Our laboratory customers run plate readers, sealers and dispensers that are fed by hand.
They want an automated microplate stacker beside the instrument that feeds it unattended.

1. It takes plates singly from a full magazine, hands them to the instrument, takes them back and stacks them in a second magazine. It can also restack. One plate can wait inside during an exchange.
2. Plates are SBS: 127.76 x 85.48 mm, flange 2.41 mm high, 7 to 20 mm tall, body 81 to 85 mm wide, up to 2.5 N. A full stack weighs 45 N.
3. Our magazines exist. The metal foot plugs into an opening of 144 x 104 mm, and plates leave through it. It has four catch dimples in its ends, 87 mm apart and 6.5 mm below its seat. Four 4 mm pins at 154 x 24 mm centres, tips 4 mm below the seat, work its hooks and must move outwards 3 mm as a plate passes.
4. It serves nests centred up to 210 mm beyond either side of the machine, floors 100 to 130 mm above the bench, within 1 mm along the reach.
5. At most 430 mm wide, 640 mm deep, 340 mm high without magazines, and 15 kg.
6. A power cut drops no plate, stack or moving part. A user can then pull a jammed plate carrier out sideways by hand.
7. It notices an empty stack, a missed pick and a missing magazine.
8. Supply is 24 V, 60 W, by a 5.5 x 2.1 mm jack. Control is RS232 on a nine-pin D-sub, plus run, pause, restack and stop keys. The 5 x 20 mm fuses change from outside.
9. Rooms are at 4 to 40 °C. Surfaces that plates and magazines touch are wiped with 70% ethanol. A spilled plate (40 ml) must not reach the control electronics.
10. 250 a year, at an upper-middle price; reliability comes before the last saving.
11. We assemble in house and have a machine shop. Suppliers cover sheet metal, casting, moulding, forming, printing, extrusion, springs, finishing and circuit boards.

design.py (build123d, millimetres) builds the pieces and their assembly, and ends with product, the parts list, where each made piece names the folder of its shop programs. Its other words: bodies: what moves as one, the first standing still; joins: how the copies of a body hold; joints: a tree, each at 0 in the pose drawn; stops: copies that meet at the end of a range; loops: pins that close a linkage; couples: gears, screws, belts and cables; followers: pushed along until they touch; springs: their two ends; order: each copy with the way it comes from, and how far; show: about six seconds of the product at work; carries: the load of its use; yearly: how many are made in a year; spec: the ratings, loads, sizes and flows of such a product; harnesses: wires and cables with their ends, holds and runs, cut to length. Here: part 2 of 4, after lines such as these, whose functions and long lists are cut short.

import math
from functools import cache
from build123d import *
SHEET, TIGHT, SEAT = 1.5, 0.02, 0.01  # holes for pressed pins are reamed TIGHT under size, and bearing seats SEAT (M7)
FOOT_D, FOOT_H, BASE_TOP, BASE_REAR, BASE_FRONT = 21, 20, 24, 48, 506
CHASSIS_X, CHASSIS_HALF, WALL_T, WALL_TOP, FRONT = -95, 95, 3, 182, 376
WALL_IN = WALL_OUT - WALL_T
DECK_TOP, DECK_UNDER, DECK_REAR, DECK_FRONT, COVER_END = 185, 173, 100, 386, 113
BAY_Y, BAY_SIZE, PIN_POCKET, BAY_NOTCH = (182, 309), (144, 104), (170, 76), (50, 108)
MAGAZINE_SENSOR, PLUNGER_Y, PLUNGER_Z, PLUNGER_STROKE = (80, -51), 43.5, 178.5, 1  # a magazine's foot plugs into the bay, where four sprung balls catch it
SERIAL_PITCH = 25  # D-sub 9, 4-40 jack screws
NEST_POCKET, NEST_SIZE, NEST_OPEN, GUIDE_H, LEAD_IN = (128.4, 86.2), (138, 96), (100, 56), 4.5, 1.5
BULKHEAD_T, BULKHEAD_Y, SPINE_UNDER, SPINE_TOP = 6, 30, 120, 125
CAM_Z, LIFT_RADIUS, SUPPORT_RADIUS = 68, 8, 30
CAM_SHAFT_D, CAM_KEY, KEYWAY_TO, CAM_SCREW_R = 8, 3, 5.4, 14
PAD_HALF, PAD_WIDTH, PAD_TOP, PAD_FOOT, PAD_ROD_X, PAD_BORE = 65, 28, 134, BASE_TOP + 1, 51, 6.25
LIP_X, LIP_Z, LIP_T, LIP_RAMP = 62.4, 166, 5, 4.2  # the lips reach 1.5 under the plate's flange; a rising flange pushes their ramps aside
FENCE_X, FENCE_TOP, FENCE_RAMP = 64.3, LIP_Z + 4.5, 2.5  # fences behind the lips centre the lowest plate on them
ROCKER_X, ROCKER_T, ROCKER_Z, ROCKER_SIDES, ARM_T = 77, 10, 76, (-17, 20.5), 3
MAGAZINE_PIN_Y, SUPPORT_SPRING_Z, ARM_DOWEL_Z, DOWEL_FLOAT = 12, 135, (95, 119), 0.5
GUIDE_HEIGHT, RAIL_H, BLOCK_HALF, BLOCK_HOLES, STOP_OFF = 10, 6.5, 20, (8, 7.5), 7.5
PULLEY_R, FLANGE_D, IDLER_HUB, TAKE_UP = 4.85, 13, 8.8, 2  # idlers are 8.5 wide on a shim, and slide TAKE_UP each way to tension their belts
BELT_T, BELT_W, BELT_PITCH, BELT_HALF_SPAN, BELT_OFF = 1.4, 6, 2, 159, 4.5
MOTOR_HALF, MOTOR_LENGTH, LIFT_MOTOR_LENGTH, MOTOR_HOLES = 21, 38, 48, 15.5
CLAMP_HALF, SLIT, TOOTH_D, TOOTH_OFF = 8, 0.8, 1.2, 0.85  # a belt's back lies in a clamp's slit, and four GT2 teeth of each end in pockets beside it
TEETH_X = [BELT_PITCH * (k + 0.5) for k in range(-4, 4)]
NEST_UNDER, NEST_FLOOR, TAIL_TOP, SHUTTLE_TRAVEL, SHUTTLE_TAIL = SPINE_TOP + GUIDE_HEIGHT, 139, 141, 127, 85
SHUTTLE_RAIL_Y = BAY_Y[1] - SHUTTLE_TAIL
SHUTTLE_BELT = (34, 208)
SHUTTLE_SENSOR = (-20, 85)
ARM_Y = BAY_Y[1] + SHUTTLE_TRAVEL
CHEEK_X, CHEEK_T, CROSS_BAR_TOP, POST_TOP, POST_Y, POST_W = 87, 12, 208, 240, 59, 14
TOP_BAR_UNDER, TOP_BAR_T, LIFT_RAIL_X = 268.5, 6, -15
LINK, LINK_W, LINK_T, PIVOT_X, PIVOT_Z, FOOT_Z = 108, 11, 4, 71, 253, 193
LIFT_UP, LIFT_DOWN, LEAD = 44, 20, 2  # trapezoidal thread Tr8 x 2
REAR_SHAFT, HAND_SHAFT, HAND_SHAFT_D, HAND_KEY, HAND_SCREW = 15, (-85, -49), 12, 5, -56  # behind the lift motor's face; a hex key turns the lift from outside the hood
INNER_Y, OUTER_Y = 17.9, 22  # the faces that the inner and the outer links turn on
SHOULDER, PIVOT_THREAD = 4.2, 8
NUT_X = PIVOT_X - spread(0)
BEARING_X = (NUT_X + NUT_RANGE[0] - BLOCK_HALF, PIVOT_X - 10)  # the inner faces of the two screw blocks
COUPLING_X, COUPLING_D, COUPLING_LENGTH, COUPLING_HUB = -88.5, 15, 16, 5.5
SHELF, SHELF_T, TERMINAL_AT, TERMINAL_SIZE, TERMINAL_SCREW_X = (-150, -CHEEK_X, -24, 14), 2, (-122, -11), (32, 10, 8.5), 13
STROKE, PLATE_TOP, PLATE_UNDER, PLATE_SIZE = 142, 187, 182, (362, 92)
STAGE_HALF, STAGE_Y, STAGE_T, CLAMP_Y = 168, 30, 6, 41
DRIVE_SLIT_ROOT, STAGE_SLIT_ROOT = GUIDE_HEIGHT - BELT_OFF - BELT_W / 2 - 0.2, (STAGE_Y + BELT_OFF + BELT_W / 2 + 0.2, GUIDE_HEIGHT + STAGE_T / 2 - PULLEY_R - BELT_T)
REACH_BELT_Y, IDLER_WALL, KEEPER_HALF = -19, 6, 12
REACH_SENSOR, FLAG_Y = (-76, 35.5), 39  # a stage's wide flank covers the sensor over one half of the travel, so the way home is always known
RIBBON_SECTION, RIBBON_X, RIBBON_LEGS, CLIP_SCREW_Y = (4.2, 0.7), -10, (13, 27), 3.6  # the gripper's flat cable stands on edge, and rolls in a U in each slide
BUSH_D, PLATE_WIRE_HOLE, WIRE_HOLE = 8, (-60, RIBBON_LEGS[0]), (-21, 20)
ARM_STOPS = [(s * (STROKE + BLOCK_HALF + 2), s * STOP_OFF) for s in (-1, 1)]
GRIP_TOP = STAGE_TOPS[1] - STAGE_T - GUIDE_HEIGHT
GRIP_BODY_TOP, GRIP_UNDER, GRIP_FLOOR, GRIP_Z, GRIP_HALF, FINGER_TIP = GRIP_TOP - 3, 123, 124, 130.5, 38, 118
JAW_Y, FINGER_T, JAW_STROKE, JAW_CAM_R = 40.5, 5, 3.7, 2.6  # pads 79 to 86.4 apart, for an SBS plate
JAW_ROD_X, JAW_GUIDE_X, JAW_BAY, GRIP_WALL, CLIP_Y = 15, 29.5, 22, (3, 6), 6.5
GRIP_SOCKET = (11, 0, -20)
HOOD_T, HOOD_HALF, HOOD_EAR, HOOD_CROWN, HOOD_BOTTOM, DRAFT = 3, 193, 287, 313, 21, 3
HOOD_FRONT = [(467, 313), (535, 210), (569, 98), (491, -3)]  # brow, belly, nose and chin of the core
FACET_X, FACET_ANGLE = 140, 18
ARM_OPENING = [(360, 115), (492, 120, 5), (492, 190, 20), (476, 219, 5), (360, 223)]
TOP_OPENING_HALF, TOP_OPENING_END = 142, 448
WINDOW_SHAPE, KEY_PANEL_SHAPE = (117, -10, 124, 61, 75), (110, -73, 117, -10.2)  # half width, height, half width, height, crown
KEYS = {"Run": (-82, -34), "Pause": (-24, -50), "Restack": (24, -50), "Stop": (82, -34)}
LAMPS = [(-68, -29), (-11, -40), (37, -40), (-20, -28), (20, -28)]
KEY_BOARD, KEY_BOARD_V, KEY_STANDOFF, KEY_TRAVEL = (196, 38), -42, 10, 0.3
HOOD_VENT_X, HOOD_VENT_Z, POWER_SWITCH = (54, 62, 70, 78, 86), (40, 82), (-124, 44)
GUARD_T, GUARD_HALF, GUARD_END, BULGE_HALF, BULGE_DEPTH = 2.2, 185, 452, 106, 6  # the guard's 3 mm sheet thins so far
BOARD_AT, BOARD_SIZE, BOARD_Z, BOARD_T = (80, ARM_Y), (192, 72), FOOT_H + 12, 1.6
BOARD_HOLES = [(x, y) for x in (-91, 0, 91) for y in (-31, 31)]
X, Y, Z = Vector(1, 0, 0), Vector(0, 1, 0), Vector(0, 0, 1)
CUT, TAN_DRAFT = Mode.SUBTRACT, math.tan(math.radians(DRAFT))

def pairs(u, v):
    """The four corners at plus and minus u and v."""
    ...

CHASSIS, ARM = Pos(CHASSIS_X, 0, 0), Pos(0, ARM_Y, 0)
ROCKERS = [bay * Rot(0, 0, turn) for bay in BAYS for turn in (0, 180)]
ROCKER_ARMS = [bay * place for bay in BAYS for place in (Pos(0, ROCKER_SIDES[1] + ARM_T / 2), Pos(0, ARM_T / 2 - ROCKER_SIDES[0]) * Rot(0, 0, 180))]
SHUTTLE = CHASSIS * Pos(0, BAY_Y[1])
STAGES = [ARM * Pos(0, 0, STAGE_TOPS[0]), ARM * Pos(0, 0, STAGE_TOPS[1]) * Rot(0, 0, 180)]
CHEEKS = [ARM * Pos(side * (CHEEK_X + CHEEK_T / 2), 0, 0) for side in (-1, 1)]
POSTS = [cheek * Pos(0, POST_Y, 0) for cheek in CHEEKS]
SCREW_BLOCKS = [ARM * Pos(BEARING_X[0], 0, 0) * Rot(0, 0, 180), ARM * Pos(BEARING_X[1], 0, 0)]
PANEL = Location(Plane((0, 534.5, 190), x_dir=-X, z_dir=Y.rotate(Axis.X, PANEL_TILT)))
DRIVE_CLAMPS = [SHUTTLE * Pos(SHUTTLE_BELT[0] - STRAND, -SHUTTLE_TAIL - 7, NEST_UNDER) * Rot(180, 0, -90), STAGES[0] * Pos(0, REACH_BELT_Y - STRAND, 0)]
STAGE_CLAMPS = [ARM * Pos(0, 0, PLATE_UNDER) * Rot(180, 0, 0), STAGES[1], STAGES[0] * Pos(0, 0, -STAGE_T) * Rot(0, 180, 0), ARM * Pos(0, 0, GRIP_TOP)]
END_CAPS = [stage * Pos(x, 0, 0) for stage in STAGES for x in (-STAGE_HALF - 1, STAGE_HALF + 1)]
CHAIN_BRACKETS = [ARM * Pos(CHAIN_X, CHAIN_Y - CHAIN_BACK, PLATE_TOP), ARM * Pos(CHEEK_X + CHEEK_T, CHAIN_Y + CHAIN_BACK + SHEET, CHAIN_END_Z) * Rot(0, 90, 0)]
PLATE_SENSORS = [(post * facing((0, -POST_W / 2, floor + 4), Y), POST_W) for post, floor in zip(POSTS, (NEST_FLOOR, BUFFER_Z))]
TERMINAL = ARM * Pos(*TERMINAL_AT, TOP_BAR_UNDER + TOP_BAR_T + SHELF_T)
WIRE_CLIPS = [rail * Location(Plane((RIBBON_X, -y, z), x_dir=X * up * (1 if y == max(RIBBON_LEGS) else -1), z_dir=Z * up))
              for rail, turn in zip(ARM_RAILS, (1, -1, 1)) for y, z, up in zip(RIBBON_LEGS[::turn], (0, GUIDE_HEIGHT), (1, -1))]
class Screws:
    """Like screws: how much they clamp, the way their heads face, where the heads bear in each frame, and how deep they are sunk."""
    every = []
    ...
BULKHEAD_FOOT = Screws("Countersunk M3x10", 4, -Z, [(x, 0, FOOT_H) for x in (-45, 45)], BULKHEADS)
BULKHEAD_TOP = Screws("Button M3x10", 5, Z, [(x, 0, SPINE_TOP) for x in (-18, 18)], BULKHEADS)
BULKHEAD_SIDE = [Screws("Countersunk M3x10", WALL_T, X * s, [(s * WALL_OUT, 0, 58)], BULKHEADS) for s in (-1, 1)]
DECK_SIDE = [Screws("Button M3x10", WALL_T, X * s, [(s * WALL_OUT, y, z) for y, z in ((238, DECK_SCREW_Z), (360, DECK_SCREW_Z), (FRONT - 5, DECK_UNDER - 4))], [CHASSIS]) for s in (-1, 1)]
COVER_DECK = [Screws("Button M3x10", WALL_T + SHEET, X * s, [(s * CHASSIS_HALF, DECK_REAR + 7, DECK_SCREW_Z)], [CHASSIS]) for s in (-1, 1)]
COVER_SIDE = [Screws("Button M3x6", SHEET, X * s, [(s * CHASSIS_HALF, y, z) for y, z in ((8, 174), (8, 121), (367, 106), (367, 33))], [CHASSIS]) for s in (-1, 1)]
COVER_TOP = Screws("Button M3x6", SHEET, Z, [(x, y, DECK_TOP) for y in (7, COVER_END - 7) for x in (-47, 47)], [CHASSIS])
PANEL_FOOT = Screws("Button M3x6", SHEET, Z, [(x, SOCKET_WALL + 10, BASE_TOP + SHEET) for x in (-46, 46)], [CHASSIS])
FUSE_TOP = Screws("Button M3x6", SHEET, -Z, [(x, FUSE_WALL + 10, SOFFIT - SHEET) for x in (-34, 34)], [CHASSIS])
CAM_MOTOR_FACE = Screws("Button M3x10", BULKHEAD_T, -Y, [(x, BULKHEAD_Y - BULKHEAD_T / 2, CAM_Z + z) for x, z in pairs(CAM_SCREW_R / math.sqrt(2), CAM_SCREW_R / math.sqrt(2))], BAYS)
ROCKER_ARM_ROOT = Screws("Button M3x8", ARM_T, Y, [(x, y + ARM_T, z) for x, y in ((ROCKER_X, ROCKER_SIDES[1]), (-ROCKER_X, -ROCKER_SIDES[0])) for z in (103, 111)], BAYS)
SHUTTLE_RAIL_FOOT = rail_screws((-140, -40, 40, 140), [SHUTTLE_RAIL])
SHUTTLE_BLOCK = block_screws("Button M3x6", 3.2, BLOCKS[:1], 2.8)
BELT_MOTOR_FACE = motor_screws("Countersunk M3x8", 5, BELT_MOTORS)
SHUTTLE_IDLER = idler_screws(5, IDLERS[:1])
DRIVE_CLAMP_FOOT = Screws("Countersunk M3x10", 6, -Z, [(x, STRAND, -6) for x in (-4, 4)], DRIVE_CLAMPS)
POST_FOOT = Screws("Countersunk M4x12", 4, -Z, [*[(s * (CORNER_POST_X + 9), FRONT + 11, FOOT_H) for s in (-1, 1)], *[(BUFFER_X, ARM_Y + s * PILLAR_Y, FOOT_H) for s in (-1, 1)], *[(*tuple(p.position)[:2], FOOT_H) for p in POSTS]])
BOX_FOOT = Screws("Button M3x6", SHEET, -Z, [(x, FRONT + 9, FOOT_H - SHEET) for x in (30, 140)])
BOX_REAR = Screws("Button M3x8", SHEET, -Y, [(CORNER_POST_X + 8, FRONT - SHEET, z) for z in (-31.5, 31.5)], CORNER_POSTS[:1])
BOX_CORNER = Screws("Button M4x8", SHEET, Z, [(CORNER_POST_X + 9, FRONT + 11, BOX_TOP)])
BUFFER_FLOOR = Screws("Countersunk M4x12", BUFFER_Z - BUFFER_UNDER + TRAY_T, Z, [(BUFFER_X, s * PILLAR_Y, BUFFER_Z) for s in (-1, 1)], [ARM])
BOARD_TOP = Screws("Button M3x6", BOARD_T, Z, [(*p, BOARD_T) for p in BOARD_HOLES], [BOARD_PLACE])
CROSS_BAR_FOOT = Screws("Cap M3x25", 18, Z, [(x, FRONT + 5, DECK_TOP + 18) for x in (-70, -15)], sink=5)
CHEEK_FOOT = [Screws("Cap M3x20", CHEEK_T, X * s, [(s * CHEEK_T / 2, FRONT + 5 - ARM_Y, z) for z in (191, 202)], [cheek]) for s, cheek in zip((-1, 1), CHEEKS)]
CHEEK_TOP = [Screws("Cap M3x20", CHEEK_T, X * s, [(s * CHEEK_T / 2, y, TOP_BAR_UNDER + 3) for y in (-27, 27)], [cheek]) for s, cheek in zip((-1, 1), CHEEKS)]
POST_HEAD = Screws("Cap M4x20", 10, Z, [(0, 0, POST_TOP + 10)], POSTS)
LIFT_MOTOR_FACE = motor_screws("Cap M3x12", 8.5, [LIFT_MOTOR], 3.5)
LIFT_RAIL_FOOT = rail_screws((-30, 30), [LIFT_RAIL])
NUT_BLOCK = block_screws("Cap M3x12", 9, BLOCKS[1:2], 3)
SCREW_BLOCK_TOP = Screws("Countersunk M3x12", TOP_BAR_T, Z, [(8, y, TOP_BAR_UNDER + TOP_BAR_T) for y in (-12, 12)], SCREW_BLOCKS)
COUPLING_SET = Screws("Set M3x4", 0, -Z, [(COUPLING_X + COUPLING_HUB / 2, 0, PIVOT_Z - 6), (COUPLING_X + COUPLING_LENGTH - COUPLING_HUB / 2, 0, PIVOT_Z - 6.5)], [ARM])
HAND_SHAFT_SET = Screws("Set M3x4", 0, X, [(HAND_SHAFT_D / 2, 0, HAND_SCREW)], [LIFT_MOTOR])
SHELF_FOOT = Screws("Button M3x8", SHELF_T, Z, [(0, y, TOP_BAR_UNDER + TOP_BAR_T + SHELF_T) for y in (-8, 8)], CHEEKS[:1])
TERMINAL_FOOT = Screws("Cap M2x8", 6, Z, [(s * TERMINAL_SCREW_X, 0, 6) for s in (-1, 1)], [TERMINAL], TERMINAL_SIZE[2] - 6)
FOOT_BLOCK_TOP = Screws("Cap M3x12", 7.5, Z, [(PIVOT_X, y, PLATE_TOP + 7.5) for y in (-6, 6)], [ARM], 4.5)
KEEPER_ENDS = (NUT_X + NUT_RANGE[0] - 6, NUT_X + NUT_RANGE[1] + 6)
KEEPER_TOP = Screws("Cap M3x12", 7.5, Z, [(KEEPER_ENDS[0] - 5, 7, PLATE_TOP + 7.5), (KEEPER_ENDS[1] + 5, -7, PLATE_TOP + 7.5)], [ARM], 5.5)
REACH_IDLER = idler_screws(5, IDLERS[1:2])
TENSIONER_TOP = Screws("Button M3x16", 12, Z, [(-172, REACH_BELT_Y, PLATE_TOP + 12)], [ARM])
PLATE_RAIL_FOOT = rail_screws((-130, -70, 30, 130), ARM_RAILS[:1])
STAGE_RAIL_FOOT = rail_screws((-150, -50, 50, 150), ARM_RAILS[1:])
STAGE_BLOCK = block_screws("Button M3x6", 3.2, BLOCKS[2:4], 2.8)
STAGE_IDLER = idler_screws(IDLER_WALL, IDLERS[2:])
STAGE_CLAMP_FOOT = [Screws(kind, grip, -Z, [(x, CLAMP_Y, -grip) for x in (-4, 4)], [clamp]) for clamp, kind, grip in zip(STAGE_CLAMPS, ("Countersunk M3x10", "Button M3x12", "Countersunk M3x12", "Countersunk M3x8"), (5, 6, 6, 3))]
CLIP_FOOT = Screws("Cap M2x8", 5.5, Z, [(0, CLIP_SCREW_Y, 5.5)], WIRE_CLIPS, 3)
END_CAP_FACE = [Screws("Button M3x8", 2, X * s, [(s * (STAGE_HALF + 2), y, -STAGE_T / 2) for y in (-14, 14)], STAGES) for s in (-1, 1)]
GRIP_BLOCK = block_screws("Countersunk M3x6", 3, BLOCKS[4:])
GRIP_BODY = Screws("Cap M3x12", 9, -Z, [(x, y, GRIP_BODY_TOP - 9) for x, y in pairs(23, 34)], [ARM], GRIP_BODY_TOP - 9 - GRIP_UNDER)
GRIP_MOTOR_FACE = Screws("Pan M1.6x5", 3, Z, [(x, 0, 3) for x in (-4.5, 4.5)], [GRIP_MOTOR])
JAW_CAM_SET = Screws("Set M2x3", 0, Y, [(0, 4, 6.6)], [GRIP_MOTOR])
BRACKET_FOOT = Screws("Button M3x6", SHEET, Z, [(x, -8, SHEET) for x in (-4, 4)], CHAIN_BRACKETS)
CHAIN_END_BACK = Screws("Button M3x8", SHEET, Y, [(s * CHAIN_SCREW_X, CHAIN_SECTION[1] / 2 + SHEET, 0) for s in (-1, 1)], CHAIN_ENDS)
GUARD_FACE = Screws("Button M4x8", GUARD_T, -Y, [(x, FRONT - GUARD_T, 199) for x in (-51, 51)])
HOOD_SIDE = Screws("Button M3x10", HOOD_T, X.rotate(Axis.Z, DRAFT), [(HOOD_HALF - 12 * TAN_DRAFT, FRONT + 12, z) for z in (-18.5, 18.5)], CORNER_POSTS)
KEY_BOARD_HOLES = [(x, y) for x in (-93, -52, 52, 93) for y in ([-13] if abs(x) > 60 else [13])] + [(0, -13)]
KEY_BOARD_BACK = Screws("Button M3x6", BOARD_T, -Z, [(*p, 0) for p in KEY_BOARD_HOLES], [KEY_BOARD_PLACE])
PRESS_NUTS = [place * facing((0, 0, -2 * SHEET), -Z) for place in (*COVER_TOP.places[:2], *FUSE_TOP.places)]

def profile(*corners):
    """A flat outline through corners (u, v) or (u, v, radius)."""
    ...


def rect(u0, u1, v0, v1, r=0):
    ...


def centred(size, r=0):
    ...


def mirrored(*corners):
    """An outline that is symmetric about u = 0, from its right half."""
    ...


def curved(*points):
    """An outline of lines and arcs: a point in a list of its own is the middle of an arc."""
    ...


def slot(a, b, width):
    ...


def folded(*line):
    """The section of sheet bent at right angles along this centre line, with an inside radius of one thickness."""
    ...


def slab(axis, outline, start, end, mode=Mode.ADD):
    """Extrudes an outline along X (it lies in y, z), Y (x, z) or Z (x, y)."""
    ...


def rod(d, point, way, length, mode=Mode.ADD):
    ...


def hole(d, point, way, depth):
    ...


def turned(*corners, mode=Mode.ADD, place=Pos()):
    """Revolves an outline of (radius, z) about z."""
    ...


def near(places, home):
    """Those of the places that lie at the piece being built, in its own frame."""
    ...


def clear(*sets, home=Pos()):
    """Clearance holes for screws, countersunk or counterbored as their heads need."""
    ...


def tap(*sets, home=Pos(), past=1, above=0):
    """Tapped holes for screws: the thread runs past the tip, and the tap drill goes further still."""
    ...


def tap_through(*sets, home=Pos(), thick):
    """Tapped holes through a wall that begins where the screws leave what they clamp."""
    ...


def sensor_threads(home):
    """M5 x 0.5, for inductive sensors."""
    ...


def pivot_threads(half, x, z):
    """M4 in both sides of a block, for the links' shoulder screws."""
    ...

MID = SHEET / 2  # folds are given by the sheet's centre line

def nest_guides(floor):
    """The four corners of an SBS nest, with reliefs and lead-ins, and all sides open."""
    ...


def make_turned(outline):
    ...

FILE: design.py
def make_stack_support():
    inner, outer, (a, b) = ROCKER_X - ROCKER_T / 2, ROCKER_X + ROCKER_T / 2, ROCKER_SIDES
    foot, head = BULKHEAD_Y - BULKHEAD_T / 2 - 0.3, PIN_POCKET[1] / 2
    with BuildPart() as support:
        slab(X, profile((-foot, ROCKER_Z - 8), (foot, ROCKER_Z - 8), (foot, ROCKER_Z + 8), (b, ROCKER_Z + 8, 5.5), (b, LIP_Z - 10, 5.5), (head, LIP_Z - 10), (head, FENCE_TOP),
                        (-head, FENCE_TOP), (-head, LIP_Z - 10), (a, LIP_Z - 10, 5.5), (a, ROCKER_Z + 8, 5.5), (-foot, ROCKER_Z + 8)), inner, outer)
        for sides in ((-head, -18), (18, head)):
            slab(Y, profile((LIP_X, LIP_Z), (LIP_X, LIP_Z - LIP_T + LIP_RAMP), (LIP_X + LIP_RAMP, LIP_Z - LIP_T), (inner, LIP_Z - LIP_T),
                            (inner, FENCE_TOP), (FENCE_X + FENCE_RAMP, FENCE_TOP), (FENCE_X, FENCE_TOP - FENCE_RAMP), (FENCE_X, LIP_Z)), *sides)
        hole(5.1, (ROCKER_X, -foot, ROCKER_Z), Y, 2 * foot)
        hole(7, (outer, 0, SUPPORT_SPRING_Z), -X, 4)
        for s in (-1, 1):
            hole(4 - TIGHT, (ROCKER_X, s * MAGAZINE_PIN_Y, FENCE_TOP), -Z, 11)  # these pins work the hooks of a magazine, which is separate ware
        for z in ARM_DOWEL_Z:
            for y, way in ((a, Y), (b, -Y)):
                hole(3 - TIGHT, (ROCKER_X, y, z), way, 9)
        for home in ROCKERS[:2]:
            tap(ROCKER_ARM_ROOT, home=home)
    return support.part


# Two dowels set the lips to the cam, and the screws only hold the arm on. The upper one stands in a slot, which takes up the scatter of their distance
DOWEL_HOLE, DOWEL_SLOT = 3 + TIGHT, [(ROCKER_X, ARM_DOWEL_Z[1] + s * DOWEL_FLOAT) for s in (-1, 1)]


def make_support_arm():
    z, end = CAM_Z + SUPPORT_RADIUS, ROCKER_X + ROCKER_T / 2
    with BuildPart() as arm:
        slab(Y, profile((-9, z, 1), (end - 12, z, 2), (end - 12, z - 8, 1), (end, z - 8, 1), (end, z + 26, 1), (end - 12, z + 26, 1), (end - 12, z + 18, 2), (-9, z + 7, 2)), -ARM_T / 2, ARM_T / 2)
        hole(DOWEL_HOLE, (ROCKER_X, -ARM_T / 2, ARM_DOWEL_Z[0]), Y, ARM_T)
        slab(Y, slot(*DOWEL_SLOT, DOWEL_HOLE), -ARM_T / 2, ARM_T / 2, CUT)
        clear(ROCKER_ARM_ROOT, home=ROCKER_ARMS[0])
    return arm.part


# Light, so that a plate with a tall flange sinks between the lips by its own weight; the stack's weight holds them shut.
SUPPORT_SPRING = dict(wire=0.4, outer=6.5, active_coils=12, free_length=18, fitted_length=WALL_IN + 1 - (ROCKER_X + ROCKER_T / 2 - 4))
JAW_SPRING = dict(wire=0.8, outer=10.5, active_coils=4, free_length=23, fitted_length=JAW_BAY - CLIP_Y - 0.7)


def make_spring(outer, wire, fitted_length, **coils):
    # A coil spring, drawn as its envelope
    with BuildPart() as spring:
        rod(outer, (0, 0, 0), Z, fitted_length)
        hole(outer - 2 * wire, (0, 0, 0), Z, fitted_length)
    return spring.part


# ---------------------------------------------------------------- shuttle
SHUTTLE_STOPS = [(-STOP_OFF, SHUTTLE_RAIL_Y + s * (SHUTTLE_TRAVEL + BLOCK_HALF + 2)) for s in (-1, 1)]


def make_spine():
    x, y = SHUTTLE_BELT
    with BuildPart() as spine:
        slab(Z, rect(-55.5, 55.5, 26, FRONT + 4, 3), SPINE_UNDER, SPINE_TOP)
        hole(22.2, (x, y - BELT_HALF_SPAN, SPINE_UNDER), Z, 5)  # NEMA 17
        slab(Z, slot((x, y + BELT_HALF_SPAN - TAKE_UP), (x, y + BELT_HALF_SPAN + TAKE_UP), 3.6), SPINE_UNDER, SPINE_TOP, CUT)  # the idler slides here to tension the belt
        for d, spots in ((4 - TIGHT, SHUTTLE_STOPS), (6.1, [(s * PAD_ROD_X, bay) for bay in BAY_Y for s in (-1, 1)])):
            with Locations(*[(*p, SPINE_TOP) for p in spots]):
                Hole(d / 2)
        clear(BULKHEAD_TOP, BELT_MOTOR_FACE, home=CHASSIS)
        tap_through(SHUTTLE_RAIL_FOOT, home=CHASSIS, thick=5)
        hole(5, (*SHUTTLE_SENSOR, SPINE_UNDER), Z, 5)
    return spine.part


def make_shuttle_nest():
    rear, tail = -NEST_SIZE[1] / 2, rect(-26, 41, -SHUTTLE_TAIL - 20, 0, 3)
    with BuildPart() as nest:
        slab(Z, centred(NEST_SIZE, 3), NEST_UNDER, NEST_FLOOR)
        slab(Z, tail, NEST_UNDER, NEST_FLOOR)
        fillet([e for e in nest.edges().filter_by(Axis.Z) if abs(e.center().Y - rear) < 0.01 and abs(e.center().X) < 50], 5.5)
        slab(Z, tail & rect(-50, 50, -200, rear - 12), NEST_FLOOR, TAIL_TOP)
        for s in (-1, 1):
            slab(Z, rect(s * 54, s * 90, -20, 20, 5.5), NEST_UNDER, NEST_FLOOR, CUT)  # the lift pad rises here
        add(nest_guides(NEST_FLOOR))
        with Locations(*[(*p, NEST_FLOOR) for p in pairs(20, 30)]):
            Hole(2.5)
        clear(SHUTTLE_BLOCK, DRIVE_CLAMP_FOOT, home=SHUTTLE)
    return nest.part


# A clamp's tooth pockets: their mouths, their way and their depth
DRIVE_POCKETS = [(x, TOOTH_OFF - BELT_T / 2, 9) for x in TEETH_X], -Z, 9 - DRIVE_SLIT_ROOT
STAGE_POCKETS = [(x, STAGE_Y + 0.6, STAGE_SLIT_ROOT[1] + TOOTH_OFF) for x in TEETH_X], Y, STAGE_SLIT_ROOT[0] - STAGE_Y - 0.6


def tooth_pockets(mouths, way, depth):
    for mouth in mouths:
        hole(TOOTH_D, mouth, way, depth)


def make_drive_clamp():
    with BuildPart() as clamp:
        slab(Z, rect(-CLAMP_HALF, CLAMP_HALF, -4.2, 9.2), 0, 9)
        slab(Z, rect(-CLAMP_HALF, CLAMP_HALF, -BELT_T / 2, SLIT - BELT_T / 2), DRIVE_SLIT_ROOT, 9, CUT)
        tooth_pockets(*DRIVE_POCKETS)
        tap_through(DRIVE_CLAMP_FOOT, home=DRIVE_CLAMPS[1], thick=9)
    return clamp.part


# ---------------------------------------------------------------- scissor lift
def make_cross_bar():
    with BuildPart() as bar:
        slab(X, rect(FRONT, DECK_FRONT, DECK_TOP, CROSS_BAR_TOP), -CHEEK_X, CHEEK_X)
        clear(CROSS_BAR_FOOT)
        tap(*CHEEK_FOOT)
        tap_through(GUARD_FACE, thick=DECK_FRONT - FRONT)
    return bar.part


def make_cheek(k):
    rear, top, clear_z = FRONT - ARM_Y, TOP_BAR_UNDER + TOP_BAR_T, PLATE_TOP + LIFT_UP + 1.5
    with BuildPart() as cheek:
        slab(X, profile((rear, DECK_TOP), (rear + 10, DECK_TOP), (rear + 10, clear_z, 3.2), (24, clear_z), (30, POST_TOP, 4), (POST_Y + 7, POST_TOP), (POST_Y + 7, POST_TOP + 10),
                        (46, POST_TOP + 10, 4), (34, top), (rear, top, 4)), -CHEEK_T / 2, CHEEK_T / 2)
        clear(CHEEK_FOOT[k], CHEEK_TOP[k], POST_HEAD, LIFT_MOTOR_FACE, home=CHEEKS[k])
        if k == 0:
            hole(22.2, (-CHEEK_T / 2, 0, PIVOT_Z), X, CHEEK_T)  # NEMA 17
            tap(SHELF_FOOT, home=CHEEKS[k])
    return cheek.part


def make_motor_cheek():
    return make_cheek(0)


def make_plain_cheek():
    return make_cheek(1)


def make_post():
    with BuildPart() as post:
        slab(Z, centred((CHEEK_T, POST_W)), BASE_TOP, POST_TOP)
        tap(POST_FOOT, POST_HEAD, BRACKET_FOOT, home=POSTS[1])
        for place, _ in PLATE_SENSORS:  # both posts are alike, so each has both threads
            hole(5, (0, -POST_W / 2, place.position.Z), Y, POST_W)
    return post.part


def make_terminal_plate():
    with BuildPart() as plate:
        slab(Z, rect(*SHELF, 2), TERMINAL.position.Z - SHELF_T, TERMINAL.position.Z)
        clear(SHELF_FOOT, home=ARM)
        tap_through(TERMINAL_FOOT, home=ARM, thick=SHELF_T)
    return plate.part


def make_top_bar():
    with BuildPart() as bar:
        slab(Z, centred((2 * CHEEK_X, 64)), TOP_BAR_UNDER, TOP_BAR_UNDER + TOP_BAR_T)
        tap(*CHEEK_TOP, home=ARM)
        tap_through(LIFT_RAIL_FOOT, home=ARM, thick=TOP_BAR_T)
        clear(SCREW_BLOCK_TOP, home=ARM)
        sensor_threads(ARM)
    return bar.part


def make_screw_block():
    with BuildPart() as block:
        slab(X, rect(-INNER_Y, INNER_Y, PIVOT_Z - 8.5, TOP_BAR_UNDER), 0, 16)
        hole(13 - SEAT, (0, 0, PIVOT_Z), X, 5)  # 686 bearing
        hole(10, (0, 0, PIVOT_Z), X, 16)
        pivot_threads(INNER_Y, PIVOT_X - BEARING_X[1], PIVOT_Z)
        tap(SCREW_BLOCK_TOP, home=SCREW_BLOCKS[1])
    return block.part


SCREW_START, SCREW_SPAN = COUPLING_X + COUPLING_LENGTH - COUPLING_HUB, BEARING_X[1] - BEARING_X[0]
DRIVE_END, THREAD_LENGTH = BEARING_X[0] - SCREW_START, 53
SCREW_FLAT, SCREW_ROOT = (2.5, 7 - DRIVE_END), 5.5
# The seats are k5 for 686 bearings. The arm's weight holds the far shoulder on its bearing, and the near one stands SCREW_FLOAT off.
SCREW_SEAT_R, SCREW_FLOAT = 3.002, 0.3
LEAD_SCREW = [(2.6, -DRIVE_END), (2.99, 0.4 - DRIVE_END), (2.99, -6), (SCREW_SEAT_R, -5.5), (SCREW_SEAT_R, SCREW_FLOAT), (3.4, SCREW_FLOAT), (4, SCREW_FLOAT + 0.6), (4, THREAD_LENGTH),
              (2.7, THREAD_LENGTH), (2.7, THREAD_LENGTH + 2 * LEAD), (4, THREAD_LENGTH + 2 * LEAD), (4, SCREW_SPAN), (SCREW_SEAT_R, SCREW_SPAN), (SCREW_SEAT_R, SCREW_SPAN + 4.6), (2.6, SCREW_SPAN + 5)]


def make_lead_screw():
    with BuildPart() as screw:
        add(make_turned(LEAD_SCREW))  # Tr8 x 2 from the first shoulder to the relief, drawn plain
        slab(Z, rect(SCREW_FLAT[0], 4, -4, 4), -DRIVE_END, SCREW_FLAT[1], CUT)
    return screw.part


def make_hand_shaft():
    end, start = HAND_SHAFT
    with BuildPart() as shaft:
        rod(HAND_SHAFT_D, (0, 0, end), Z, start - end)
        hole(5, (0, 0, start), -Z, REAR_SHAFT + 1)
        hole(HAND_KEY + 0.2, (0, 0, end), Z, 11)  # drilled before the hexagon is broached
        slab(Z, hexagon(HAND_KEY + 0.05), end, end + 8, CUT)
        hole(3, (0, 0, HAND_SCREW), X, 7)
    return shaft.part


NUT_PLACE, NUT_HALF, NUT_THREAD = ARM * Pos(NUT_X, 0, 0), 15, 16


def make_lift_nut():
    with BuildPart() as nut:
        slab(X, rect(-OUTER_Y, OUTER_Y, PIVOT_Z - 6.5, TOP_BAR_UNDER - GUIDE_HEIGHT), -NUT_HALF, NUT_HALF)
        hole(8, (-NUT_HALF, 0, PIVOT_Z), X, NUT_THREAD)
        hole(8.5, (NUT_HALF, 0, PIVOT_Z), -X, 2 * NUT_HALF - NUT_THREAD)
        pivot_threads(OUTER_Y, 0, PIVOT_Z)
        clear(NUT_BLOCK, home=NUT_PLACE)
    return nut.part


def make_link(middle):
    with BuildPart() as link:
        slab(Z, slot((-LINK / 2, 0), (LINK / 2, 0), LINK_W), -LINK_T / 2, LINK_T / 2)
        for x, d in ((-LINK / 2, 5), (0, middle), (LINK / 2, 5)):
            hole(d, (x, 0, -LINK_T / 2), Z, LINK_T)
    return link.part


def make_inner_link():
    return make_link(4)


def make_outer_link():
    return make_link(5)


def make_foot_block():
    with BuildPart() as block:
        slab(Z, rect(PIVOT_X - 8, PIVOT_X + 8, -OUTER_Y, OUTER_Y), PLATE_TOP, FOOT_Z + 6)
        pivot_threads(OUTER_Y, PIVOT_X, FOOT_Z)
        clear(FOOT_BLOCK_TOP, home=ARM)
    return block.part


def make_slider():
    with BuildPart() as slider:
        slab(Z, centred((12, 2 * INNER_Y)), PLATE_TOP + 0.05, FOOT_Z + 7)
        slab(Z, centred((12, 2 * KEEPER_HALF + 0.08)), FOOT_Z + 3.55, FOOT_Z + 7, CUT)  # its shoulders run on the keeper's flanks and hold the arm in line
        pivot_threads(INNER_Y, 0, FOOT_Z)
    return slider.part


def make_keeper():
    a, b = KEEPER_ENDS
    with BuildPart() as keeper:
        slab(Z, rect(a - 10, b + 10, -KEEPER_HALF, KEEPER_HALF), PLATE_TOP, FOOT_Z + 7)
        slab(Z, rect(a, b, -KEEPER_HALF, KEEPER_HALF), PLATE_TOP, FOOT_Z + 3.6, CUT)
        clear(KEEPER_TOP, home=ARM)
    return keeper.part


# ---------------------------------------------------------------- arm
def make_arm_plate():
    with BuildPart() as plate:
        slab(Z, centred(PLATE_SIZE, 3), PLATE_UNDER, PLATE_TOP)
        slab(Z, slot((-BELT_HALF_SPAN - TAKE_UP, REACH_BELT_Y), (TAKE_UP - BELT_HALF_SPAN, REACH_BELT_Y), 3.6), PLATE_UNDER, PLATE_TOP, CUT)
        for d, spot in ((22.2, (BELT_HALF_SPAN, REACH_BELT_Y)), *[(4 - TIGHT, stop) for stop in ARM_STOPS], (BUSH_D, PLATE_WIRE_HOLE), (5, REACH_SENSOR)):
            hole(d, (*spot, PLATE_UNDER), Z, 5)
        clear(BELT_MOTOR_FACE, STAGE_CLAMP_FOOT[0], home=ARM)
        tap_through(FOOT_BLOCK_TOP, KEEPER_TOP, TENSIONER_TOP, BRACKET_FOOT, PLATE_RAIL_FOOT, CLIP_FOOT, home=ARM, thick=5)
    return plate.part


def make_tensioner():
    x, end, top = TENSIONER_TOP.places[0].position.X, -PLATE_SIZE[0] / 2, PLATE_TOP + 12
    with BuildPart() as block:
        slab(Z, profile((end, -42, 2), (-143, -42, 2), (-143, -23), (-151, -23, 2), (-151, -6, 2), (end, -6, 2)), PLATE_TOP, top)  # notched where it rises past the lift motor
        slab(Z, slot((x - TAKE_UP, REACH_BELT_Y), (x + TAKE_UP, REACH_BELT_Y), 3.6), PLATE_TOP, top, CUT)
        tap(REACH_IDLER, home=ARM)
        for spot in (-177, -157.5):
            hole(2.5, (spot, -42, PLATE_TOP + 4), Y, 6)
    return block.part


IDLER_SLOTS = [slot((x - TAKE_UP, -STAGE_T / 2), (x + TAKE_UP, -STAGE_T / 2), 3.2) for x in (-BELT_HALF_SPAN, BELT_HALF_SPAN)]


def make_stage():
    start, end = REACH_SENSOR[0], REACH_SENSOR[0] + STROKE + 5
    with BuildPart() as stage:
        slab(Z, profile((-STAGE_HALF, -STAGE_Y), (STAGE_HALF, -STAGE_Y), (STAGE_HALF, STAGE_Y), (end, STAGE_Y, 2), (end, FLAG_Y, 2), (10, FLAG_Y, 2), (10, CLAMP_Y + 5, 2),
                        (-10, CLAMP_Y + 5, 2), (-10, FLAG_Y, 2), (start, FLAG_Y, 1), (start, STAGE_Y, 2), (-STAGE_HALF, STAGE_Y)), -STAGE_T, 0)
        for s, stop, outline in zip((-1, 1), ARM_STOPS, IDLER_SLOTS):
            hole(4 - TIGHT, (*stop, -STAGE_T), Z, STAGE_T)
            slab(Z, Pos(s * BELT_HALF_SPAN, IDLER_WALL + 3 - STAGE_Y) * centred((12, 6), 0.5), -STAGE_T, 0, CUT)  # for the idler's nut
            slab(Y, outline, -STAGE_Y, IDLER_WALL - STAGE_Y, CUT)
        for home, s in zip(STAGES, (1, -1)):  # both stages are alike, so each has the holes of both
            hole(BUSH_D, (s * WIRE_HOLE[0], s * WIRE_HOLE[1], -STAGE_T), Z, STAGE_T)
            clear(STAGE_BLOCK, DRIVE_CLAMP_FOOT, *STAGE_CLAMP_FOOT[1:3], home=home)
            tap_through(CLIP_FOOT, home=home, thick=STAGE_T)
        tap(*END_CAP_FACE, home=STAGES[0])
        for place in STAGE_RAIL_FOOT.places[:STAGE_RAIL_FOOT.each]:
            hole(3, (place.position.X, 0, -STAGE_T), Z, STAGE_T)
    return stage.part


def make_stage_clamp():
    root, back = STAGE_SLIT_ROOT
    with BuildPart() as clamp:
        slab(Z, rect(-CLAMP_HALF, CLAMP_HALF, STAGE_Y + 0.6, CLAMP_Y + 3.5), 0, 11)
        slab(Z, rect(-CLAMP_HALF, CLAMP_HALF, STAGE_Y, root), back, back + SLIT, CUT)
        tooth_pockets(*STAGE_POCKETS)
        tap_through(STAGE_CLAMP_FOOT[0], home=STAGE_CLAMPS[0], thick=11)
    return clamp.part


def make_wire_clip():
    width, thickness = RIBBON_SECTION
    with BuildPart() as clip:
        slab(Z, rect(-4, 4, -1.8, CLIP_SCREW_Y + 3), 0, CLIP_FOOT.grip + CLIP_FOOT.sink)
        slab(Z, centred((8, thickness)), 0, (GUIDE_HEIGHT + width) / 2, CUT)
        clear(CLIP_FOOT, home=WIRE_CLIPS[0])
    return clip.part


def make_end_cap():
    with BuildPart() as cap:
        slab(X, rect(-STAGE_Y - 9, STAGE_Y, -11, 0, 2), -1, 1)
        clear(END_CAP_FACE[1], home=END_CAPS[1])
    return cap.part


PLATE_BRACKET_FOLD, POST_BRACKET_FOLD = ([(-13, MID), (-MID, MID), (-MID, height)] for height in (17, 36))


def make_bracket(fold, home):
    with BuildPart() as bracket:
        slab(X, folded(*fold), -8.5, 8.5)
        clear(BRACKET_FOOT, CHAIN_END_BACK, home=home)
    return bracket.part


def make_plate_bracket():
    return make_bracket(PLATE_BRACKET_FOLD, CHAIN_BRACKETS[0])


def make_post_bracket():
    return make_bracket(POST_BRACKET_FOLD, CHAIN_BRACKETS[1])


# ---------------------------------------------------------------- gripper
GRIP_STOP = (-JAW_CAM_R - 1, GRIP_Z + JAW_CAM_R + 1)  # the cam creeps up to this pin once, for home; in work the encoder stops it short


def make_gripper_plate():
    with BuildPart() as plate:
        slab(Z, mirrored((GRIP_HALF, -38, 2), (GRIP_HALF, 38, 2), (10, 38, 2), (10, CLAMP_Y + 5, 2)), GRIP_BODY_TOP, GRIP_TOP)
        hole(BUSH_D, (*WIRE_HOLE, GRIP_BODY_TOP), Z, 3)
        clear(GRIP_BLOCK, STAGE_CLAMP_FOOT[3], home=ARM)
        tap_through(GRIP_BODY, CLIP_FOOT, home=ARM, thick=3)
    return plate.part


def make_gripper_body():
    half = JAW_Y - 1
    with BuildPart() as body:
        slab(Z, rect(-GRIP_HALF, GRIP_HALF, -half, half, 2), GRIP_UNDER, GRIP_BODY_TOP)
        slab(Z, rect(GRIP_WALL[1], GRIP_HALF - 2, -JAW_BAY, JAW_BAY, 2.2), GRIP_FLOOR, GRIP_BODY_TOP, CUT)  # its floor keeps grease and dust out of the wells
        slab(Z, rect(GRIP_HALF - 3, GRIP_HALF, -7, 7), GRIP_Z - 3, GRIP_BODY_TOP, CUT)  # the way to the motor's screws
        slab(Z, rect(1.8 - GRIP_HALF, GRIP_WALL[0], -9, 29, 2.7), GRIP_Z - 5.2, GRIP_BODY_TOP, CUT)
        hole(8, (JAW_ROD_X, -half, GRIP_Z), Y, 2 * half)
        hole(4.1, (JAW_GUIDE_X, -half, GRIP_Z), Y, 2 * half)
        hole(4.1, (GRIP_WALL[0], 0, GRIP_Z), X, 3)
        hole(2 - TIGHT, (GRIP_WALL[0], *GRIP_STOP), X, 3)
        clear(GRIP_BODY, GRIP_MOTOR_FACE, home=ARM)
    return body.part


def make_finger():
    with BuildPart() as finger:
        slab(Y, mirrored((14, FINGER_TIP, 1), (14, GRIP_UNDER + 1, 3.2), (GRIP_HALF - 1, GRIP_UNDER + 1, 2), (GRIP_HALF - 1, GRIP_BODY_TOP - 1, 2)), -FINGER_T / 2, FINGER_T / 2)
        hole(5, (JAW_ROD_X, -FINGER_T / 2, GRIP_Z), Y, FINGER_T)
        hole(4 - TIGHT, (JAW_GUIDE_X, -FINGER_T / 2, GRIP_Z), Y, FINGER_T)
    return finger.part


def make_finger_pad():
    with BuildPart() as pad:
        slab(Y, rect(-12, 12, FINGER_TIP, GRIP_UNDER - 0.3, 1), -0.5, 0.5)
    return pad.part


JAW_ROD = [(3.7, JAW_CAM_R), (3.98, JAW_CAM_R + 0.3), (3.98, CLIP_Y), (3, CLIP_Y), (3, CLIP_Y + 0.75), (3.98, CLIP_Y + 0.75), (3.98, JAW_Y), (2.515, JAW_Y), (2.515, JAW_Y + FINGER_T - 0.6), (2.2, JAW_Y + FINGER_T)]


def make_jaw_rod():
    return make_turned(JAW_ROD)


def make_jaw_cam():
    with BuildPart() as cam:
        slab(Z, slot((0, -JAW_STROKE), (0, JAW_STROKE), 2 * JAW_CAM_R), 4.6, 15)
        hole(3, (0, 0, 4.6), Z, 11)
        hole(2, (0, 0, 6.6), Y, 7)
    return cam.part


# ---------------------------------------------------------------- hood and guard
def arch(half, shoulder, crown, *lower):
    """An outline with an arched top; lower: its corners from the bottom up, on the right."""
    return curved(*lower, (half, shoulder), [0, crown], (-half, shoulder), *[(-x, z) for x, z in reversed(lower)])


def drafted(outline, y, depth, draft, mode=Mode.ADD):
    extrude(Pos(0, y, 0) * (Plane.XZ * outline).face(), amount=abs(depth), dir=Y * math.copysign(1, depth), taper=draft, mode=mode)


@cache
def hood_core():
    """The hood's form, two walls under its outer face."""
    inset = 2 * HOOD_T / math.cos(math.radians(DRAFT)) - 10 * TAN_DRAFT
    brow, belly, nose, chin = HOOD_FRONT
    side_view = Plane.YZ * curved(brow, list(belly), nose, chin, (250, chin[1]), (250, brow[1]))
    with BuildPart() as core:
        drafted(arch(HOOD_HALF - inset, HOOD_EAR - inset + 1, HOOD_CROWN - inset, (HOOD_HALF - inset, -8)), FRONT - 10, 215, DRAFT)
        for side in (0, 1, -1):
            across = X.rotate(Axis.Z, -side * FACET_ANGLE)
            extrude(Pos(X * side * FACET_X - across * 370) * side_view, amount=740, dir=across, mode=Mode.INTERSECT)
        with BuildPart(mode=CUT):
            recess = arch(135, 258, 274, (118, 108))
            drafted(recess.face().fillet_2d(12, recess.face().vertices()), 490, 90, -DRAFT)
            split(bisect_by=Plane(PANEL).offset(-2 * HOOD_T), keep=Keep.TOP)
    return core.part


@cache
def hood_skin(walls):
    """One wall over the core is the inside of the hood, and two are its outside."""
    return hood_core().solid().offset_3d([], walls * HOOD_T)


def on_hood(x, z):
    """The place on the hood's front at x and z."""
    point, normal = max(hood_skin(2).find_intersection_points(Axis((x, 0, z), Y)), key=lambda hit: hit[0].Y)
    return Location(Plane(point, x_dir=-X, z_dir=normal))


def window_outline(inset=0):
    low_half, low, half, shoulder, crown = WINDOW_SHAPE
    face = arch(half - inset, shoulder - inset, crown - inset, (low_half - inset, low + inset)).face()
    return face.fillet_2d(4, face.vertices())


def top_opening():
    return rect(-TOP_OPENING_HALF, TOP_OPENING_HALF, FRONT - 20, TOP_OPENING_END, 5)


def panel_openings():
    return [PANEL * window_outline(7), PANEL * (Pos(0, KEY_BOARD_V) * centred((KEY_BOARD[0] + 4, KEY_BOARD[1] + 4), 4))]


def chin_openings():
    """The power switch's hole and the vents."""
    chin = on_hood(0, HOOD_VENT_Z[0])
    length = (on_hood(0, HOOD_VENT_Z[1]).position - chin.position).length
    return [on_hood(*POWER_SWITCH) * Face(Wire.make_circle(8.1)), *[chin * slot((s * (x - 4), 0), (s * x, length), 4) for x in HOOD_VENT_X for s in (-1, 1)]]


def make_hood():
    openings = panel_openings() + chin_openings()
    with BuildPart() as hood:
        add(hood_skin(2))
        add(hood_skin(1), mode=CUT)
        slab(X, rect(FRONT, 600, HOOD_BOTTOM, 400), -200, 200, Mode.INTERSECT)
        slab(X, profile(*ARM_OPENING), -200, 200, CUT)
        slab(Z, top_opening(), HOOD_EAR, HOOD_CROWN + 1, CUT)
        for outline in openings:
            extrude(outline, amount=HOOD_T + 0.5, both=True, mode=CUT)
        clear(HOOD_SIDE)
        hole(10, (-200, ARM_Y, PIVOT_Z), X, 20)  # lets a hex key through to the hand shaft
    return hood.part


def guard_skin(inset):
    """The guard's form so far under its outer face; its roof ends just under the hood's arch."""
    rise = HOOD_CROWN - HOOD_EAR
    centre = HOOD_CROWN - (HOOD_HALF ** 2 + rise**2) / (2 * rise)
    y, end, edge = FRONT + BULGE_DEPTH - GUARD_T + inset, GUARD_END + 10, BULGE_HALF - 0.7 * inset
    roof = HOOD_CROWN - HOOD_T - 0.8 - inset - 2 * (GUARD_END - FRONT) * TAN_DRAFT
    with BuildPart() as skin:
        section = Plane.YZ * profile((y, centre), (end, centre), (end, roof + (end - FRONT) * TAN_DRAFT), (y, roof + (y - FRONT) * TAN_DRAFT, 6 - inset))
        axis = Axis((0, 0, centre), Y)
        revolve(section.face().rotate(axis, -30), axis, 60)
        bulge = arch(edge, 277 - 0.7 * inset, 285 - 0.7 * inset, (edge, 160)).face()
        drafted(bulge.fillet_2d(8 - 0.7 * inset, bulge.vertices()), y - BULGE_DEPTH, BULGE_DEPTH, -20)
        fillet(skin.faces().sort_by(Axis.Y)[0].edges(), 4.2 - inset)
    return skin.part


def make_guard():
    with BuildPart() as guard:
        add(guard_skin(0))
        add(guard_skin(GUARD_T), mode=CUT)
        slab(X, rect(FRONT - 10, GUARD_END, DECK_TOP + 0.5, 400), -GUARD_HALF, GUARD_HALF, Mode.INTERSECT)
        clear(GUARD_FACE)
    return guard.part


def make_window():
    with BuildPart() as window:
        slab(Z, window_outline(), 0, 2)
    return window.part


def make_key_panel():
    low_half, low, half, top = KEY_PANEL_SHAPE
    with BuildPart() as panel:
        slab(Z, mirrored((low_half, low, 4), (half, top, 2)), 0, SHEET)
        for d, spots in ((12, KEYS.values()), (3.8, LAMPS), (4.2 - TIGHT, [(x, y + KEY_BOARD_V) for x, y in KEY_BOARD_HOLES])):
            with Locations(*[(*p, SHEET) for p in spots]):
                Hole(d / 2)
    return panel.part


def make_board(size, holes):
    with BuildPart() as board:
        slab(Z, centred(size), 0, BOARD_T)
        with Locations(*[(*p, BOARD_T) for p in holes]):
            Hole(1.6)
    return board.part


def make_controller_board():
    return make_board(BOARD_SIZE, BOARD_HOLES)


def make_key_board():
    return make_board(KEY_BOARD, KEY_BOARD_HOLES)


# ---------------------------------------------------------------- bought parts
def hexagon(across_flats):
    return profile(*[(across_flats / math.sqrt(3) * math.cos(k * math.pi / 3), across_flats / math.sqrt(3) * math.sin(k * math.pi / 3)) for k in range(6)])


@cache
def make_screw(head, d, length):
    r = d / 2
    heads = {"Cap": [(r, 0), (0.75 * d + 0.5, 0), (0.75 * d + 0.5, d), (0, d)],
             "Button": [(r, 0), (0.95 * d, 0), (0.95 * d, 0.12 * d), (0.75 * d, 0.38 * d), (0.42 * d, 0.55 * d), (0, 0.55 * d)],
             "Countersunk": [(r, -0.62 * d), (1.12 * d, 0), (0, 0)],
             "Pan": [(r, 0), (d, 0), (d, 0.5 * d), (0.6 * d, 0.8 * d), (0, 0.8 * d)],
             "Low-head": [(r, 0), (0.95 * d, 0), (0.95 * d, 0.8), (0, 0.8)],
             "Set": [(r, 0), (0, 0)]}
    top = heads[head][-1][1]
    with BuildPart() as screw:
        turned((0, -length), (0.8 * r, -length), (r, 0.2 * r - length), *heads[head])
        slab(Z, hexagon({"Cap": 0.8, "Set": 0.5}.get(head, 0.65) * d), top - 0.4 * d, top, CUT)
    return screw.part

def screws(piece):
    return [place * make_screw(s.head, s.d, s.length) for s in Screws.every if s.piece == piece for place in s.places]


@cache
def make_hex_nut(d, across_flats, height):
    with BuildPart() as nut:
        slab(Z, hexagon(across_flats), 0, height)
        hole(d, (0, 0, 0), Z, height)
    return nut.part


@cache
def make_stepped(*steps, bore=0):
    """A round part from steps (diameter, from z, to z)."""
    with BuildPart() as part:
        for d, start, end in steps:
            rod(d, (0, 0, start), Z, end - start)
        if bore:
            Hole(bore / 2)
    return part.part


def make_pin(d, length):
    return make_stepped((d, 0, length))


def make_pivot_screw(thread_length):
    with BuildPart() as screw:
        add(make_stepped((4, -thread_length, 0), (4.97, 0, SHOULDER), (9, SHOULDER, SHOULDER + 2.5)))
        slab(Z, hexagon(3), SHOULDER + 0.7, SHOULDER + 2.5, CUT)
    return screw.part


def make_e_clip():
    with BuildPart() as clip:
        add(make_stepped((12, 0, 0.7), bore=6))
        slab(Z, profile((0, 2.6), (6, 4), (6, -4), (0, -2.6)), 0, 0.7, CUT)
    return clip.part


def rail_section(gap=0):
    return mirrored((4.5 + gap, 0), (4.5 + gap, 3.5 + gap), (3.7 + gap, 4.3), (4.5 + gap, 5.1 - gap), (4.5 + gap, RAIL_H + gap))


def make_rail(length, first_hole):
    with BuildPart() as rail:
        slab(X, rail_section(), -length / 2, length / 2)
        with Locations(*[(x, 0, RAIL_H) for x in range(-first_hole, first_hole + 1, 20)]):
            CounterBoreHole(1.75, 3, 3.5)
    return rail.part


def make_guide_block():
    with BuildPart() as block:
        slab(X, rect(-10, 10, 2, GUIDE_HEIGHT), -BLOCK_HALF, BLOCK_HALF)
        slab(X, rail_section(0.02), -BLOCK_HALF, BLOCK_HALF, CUT)
        with Locations(*[(*p, GUIDE_HEIGHT) for p in pairs(*BLOCK_HOLES)]):
            Hole(1.5, 3.6)
    return block.part


def make_stepper(length, bore=12):
    h = MOTOR_HALF
    with BuildPart() as motor:
        for corner, start, end in ((3, -8, 0), (6, 8 - length, -8), (3, -length, 8 - length)):
            slab(Z, mirrored((h - corner, -h), (h, corner - h), (h, h - corner), (h - corner, h)), start, end)
        rod(22, (0, 0, 0), Z, 2)
        hole(5.04, (0, 0, 2), -Z, bore)
        with Locations(*pairs(MOTOR_HOLES, MOTOR_HOLES)):
            Hole(1.5, 4.5)
    return motor.part


def make_shaft(d, start, end, flat_from):
    with BuildPart() as shaft:
        rod(d, (0, 0, start), Z, end - start)
        slab(Z, rect(d / 2 - 0.5, d, -d, d), flat_from, end, CUT)
    return shaft.part


def make_lift_motor():
    with BuildPart() as motor:
        add(make_stepper(LIFT_MOTOR_LENGTH, LIFT_MOTOR_LENGTH + 3))
        hole(9.04, (0, 0, -30.02), Z, 10.04)
    return motor.part


def make_lift_shaft():
    # It stands out at both ends of the motor, with a flat on each
    rear = -LIFT_MOTOR_LENGTH - REAR_SHAFT
    with BuildPart() as shaft:
        add(make_stepped((5, rear, 16), (9, -30, -20)))
        for start, end in ((5, 16), (rear, rear + 12)):
            slab(Z, rect(2, 5, -5, 5), start, end, CUT)
    return shaft.part


def make_coupling():
    # Two hubs and the disc that slides between them, drawn as one
    far = COUPLING_LENGTH - COUPLING_HUB
    with BuildPart() as coupling:
        add(make_stepped((COUPLING_D, 0, COUPLING_HUB), (COUPLING_D - 0.6, COUPLING_HUB, far), (COUPLING_D, far, COUPLING_LENGTH), bore=5))
        hole(6, (0, 0, COUPLING_LENGTH / 2), Z, COUPLING_LENGTH)
        for place in near(COUPLING_SET.places, COUPLING_PLACE):
            hole(3, (0, 0, place.position.Z), X, COUPLING_D / 2)
    return coupling.part


def make_terminal_block():
    with BuildPart() as block:
        slab(Z, centred(TERMINAL_SIZE[:2], 0.5), 0, TERMINAL_SIZE[2])
        with Locations(*[(*p, TERMINAL_SIZE[2]) for x in (2.5, 7.5) for p in pairs(x, 2.5)]):
            Hole(1.4, 2)
        clear(TERMINAL_FOOT, home=TERMINAL)
    return block.part


def make_plunger():
    with BuildPart() as plunger:
        turned((1.68, 0), (3, 0), (3, 14), (0, 14), (0, 2.5 + PLUNGER_STROKE), (1.77, 2.5 + PLUNGER_STROKE), (1.77, 0.2), (1.68, 0.2))
        slab(Z, hexagon(3), 11.5, 14, CUT)
    return plunger.part


def make_plunger_ball():
    with BuildPart() as ball:
        with Locations((0, 0, 1.75 - PLUNGER_STROKE)):
            Sphere(1.75)
    return ball.part


def make_guide_rod():
    length = SPINE_TOP - FOOT_H
    return make_turned([(2.6, 0), (3, 0.4), (3, length - 1.5), (2.2, length)])


def pulley_steps(z):
    return (FLANGE_D, z - 4.2, z - 3.4), (2 * PULLEY_R, z - 3.4, z + 3.4), (FLANGE_D, z + 3.4, z + 4.2)


def make_belt():
    # Its ends meet in a clamp, whose ribs stand between its teeth; drawn closed, as the envelope of its teeth
    with BuildPart() as belt:
        for r, mode in ((PULLEY_R + BELT_T, Mode.ADD), (PULLEY_R, CUT)):
            slab(Z, slot((-BELT_HALF_SPAN, 0), (BELT_HALF_SPAN, 0), 2 * r), BELT_OFF - BELT_W / 2, BELT_OFF + BELT_W / 2, mode)
    return belt.part


def make_gearmotor():
    with BuildPart() as motor:
        add(make_stepped((21.95, 0, 2), (36, -35, 0), (35, -85, -35)))
        add(make_stepped((8.04, -6, 2), (12.04, -12.02, -5.98)), mode=CUT)
        with PolarLocations(CAM_SCREW_R, 4, 45):
            Hole(1.5, 6)
    return motor.part


def make_gearmotor_shaft():
    with BuildPart() as shaft:
        add(make_stepped((12, -12, -6), (CAM_SHAFT_D, -6, 20)))
        slab(Z, rect(-CAM_KEY / 2, CAM_KEY / 2, -5.2, 0), 7, 19)
    return shaft.part


def make_grip_motor():
    with BuildPart() as motor:
        slab(Z, centred((12, 10)), -9, 0)
        slab(Z, slot((-1, 0), (1, 0), 10), -24, -9)
        slab(Z, rect(-6, 13, -5, 5), -25.5, -24)  # the encoder's board, its magnet and its socket
        rod(9, (0, 0, -25.5), -Z, 3.5)
        slab(Z, Pos(GRIP_SOCKET[0], 0) * centred((3, 8)), -24, GRIP_SOCKET[2])
        rod(4, (0, 0, 0), Z, 0.7)
        hole(3.04, (0, 0, 0.7), -Z, 6.7)
        with Locations((-4.5, 0), (4.5, 0)):
            Hole(0.8, 2.6)
    return motor.part


def dsub_outline(more=0):
    """The shell of a D-sub 9."""
    return mirrored((7.5 + more, -4 - more, 2), (8.5 + more, 4 + more, 2))


def make_serial_socket():
    with BuildPart() as socket:
        slab(Z, centred((31, 12.5), 1), -SHEET - 4, -SHEET)
        slab(Z, dsub_outline(), -SHEET - 8, 4.5)
        with Locations(*[(s * SERIAL_PITCH / 2, 0, -SHEET) for s in (-1, 1)]):
            Hole(2.85 / 2)
    return socket.part


def make_jack_screw():
    with BuildPart() as screw:
        slab(Z, hexagon(4.75), 0, 4.8)
        rod(2.85, (0, 0, 0), -Z, 5)
        hole(2.85, (0, 0, 4.8), -Z, 4)
    return screw.part
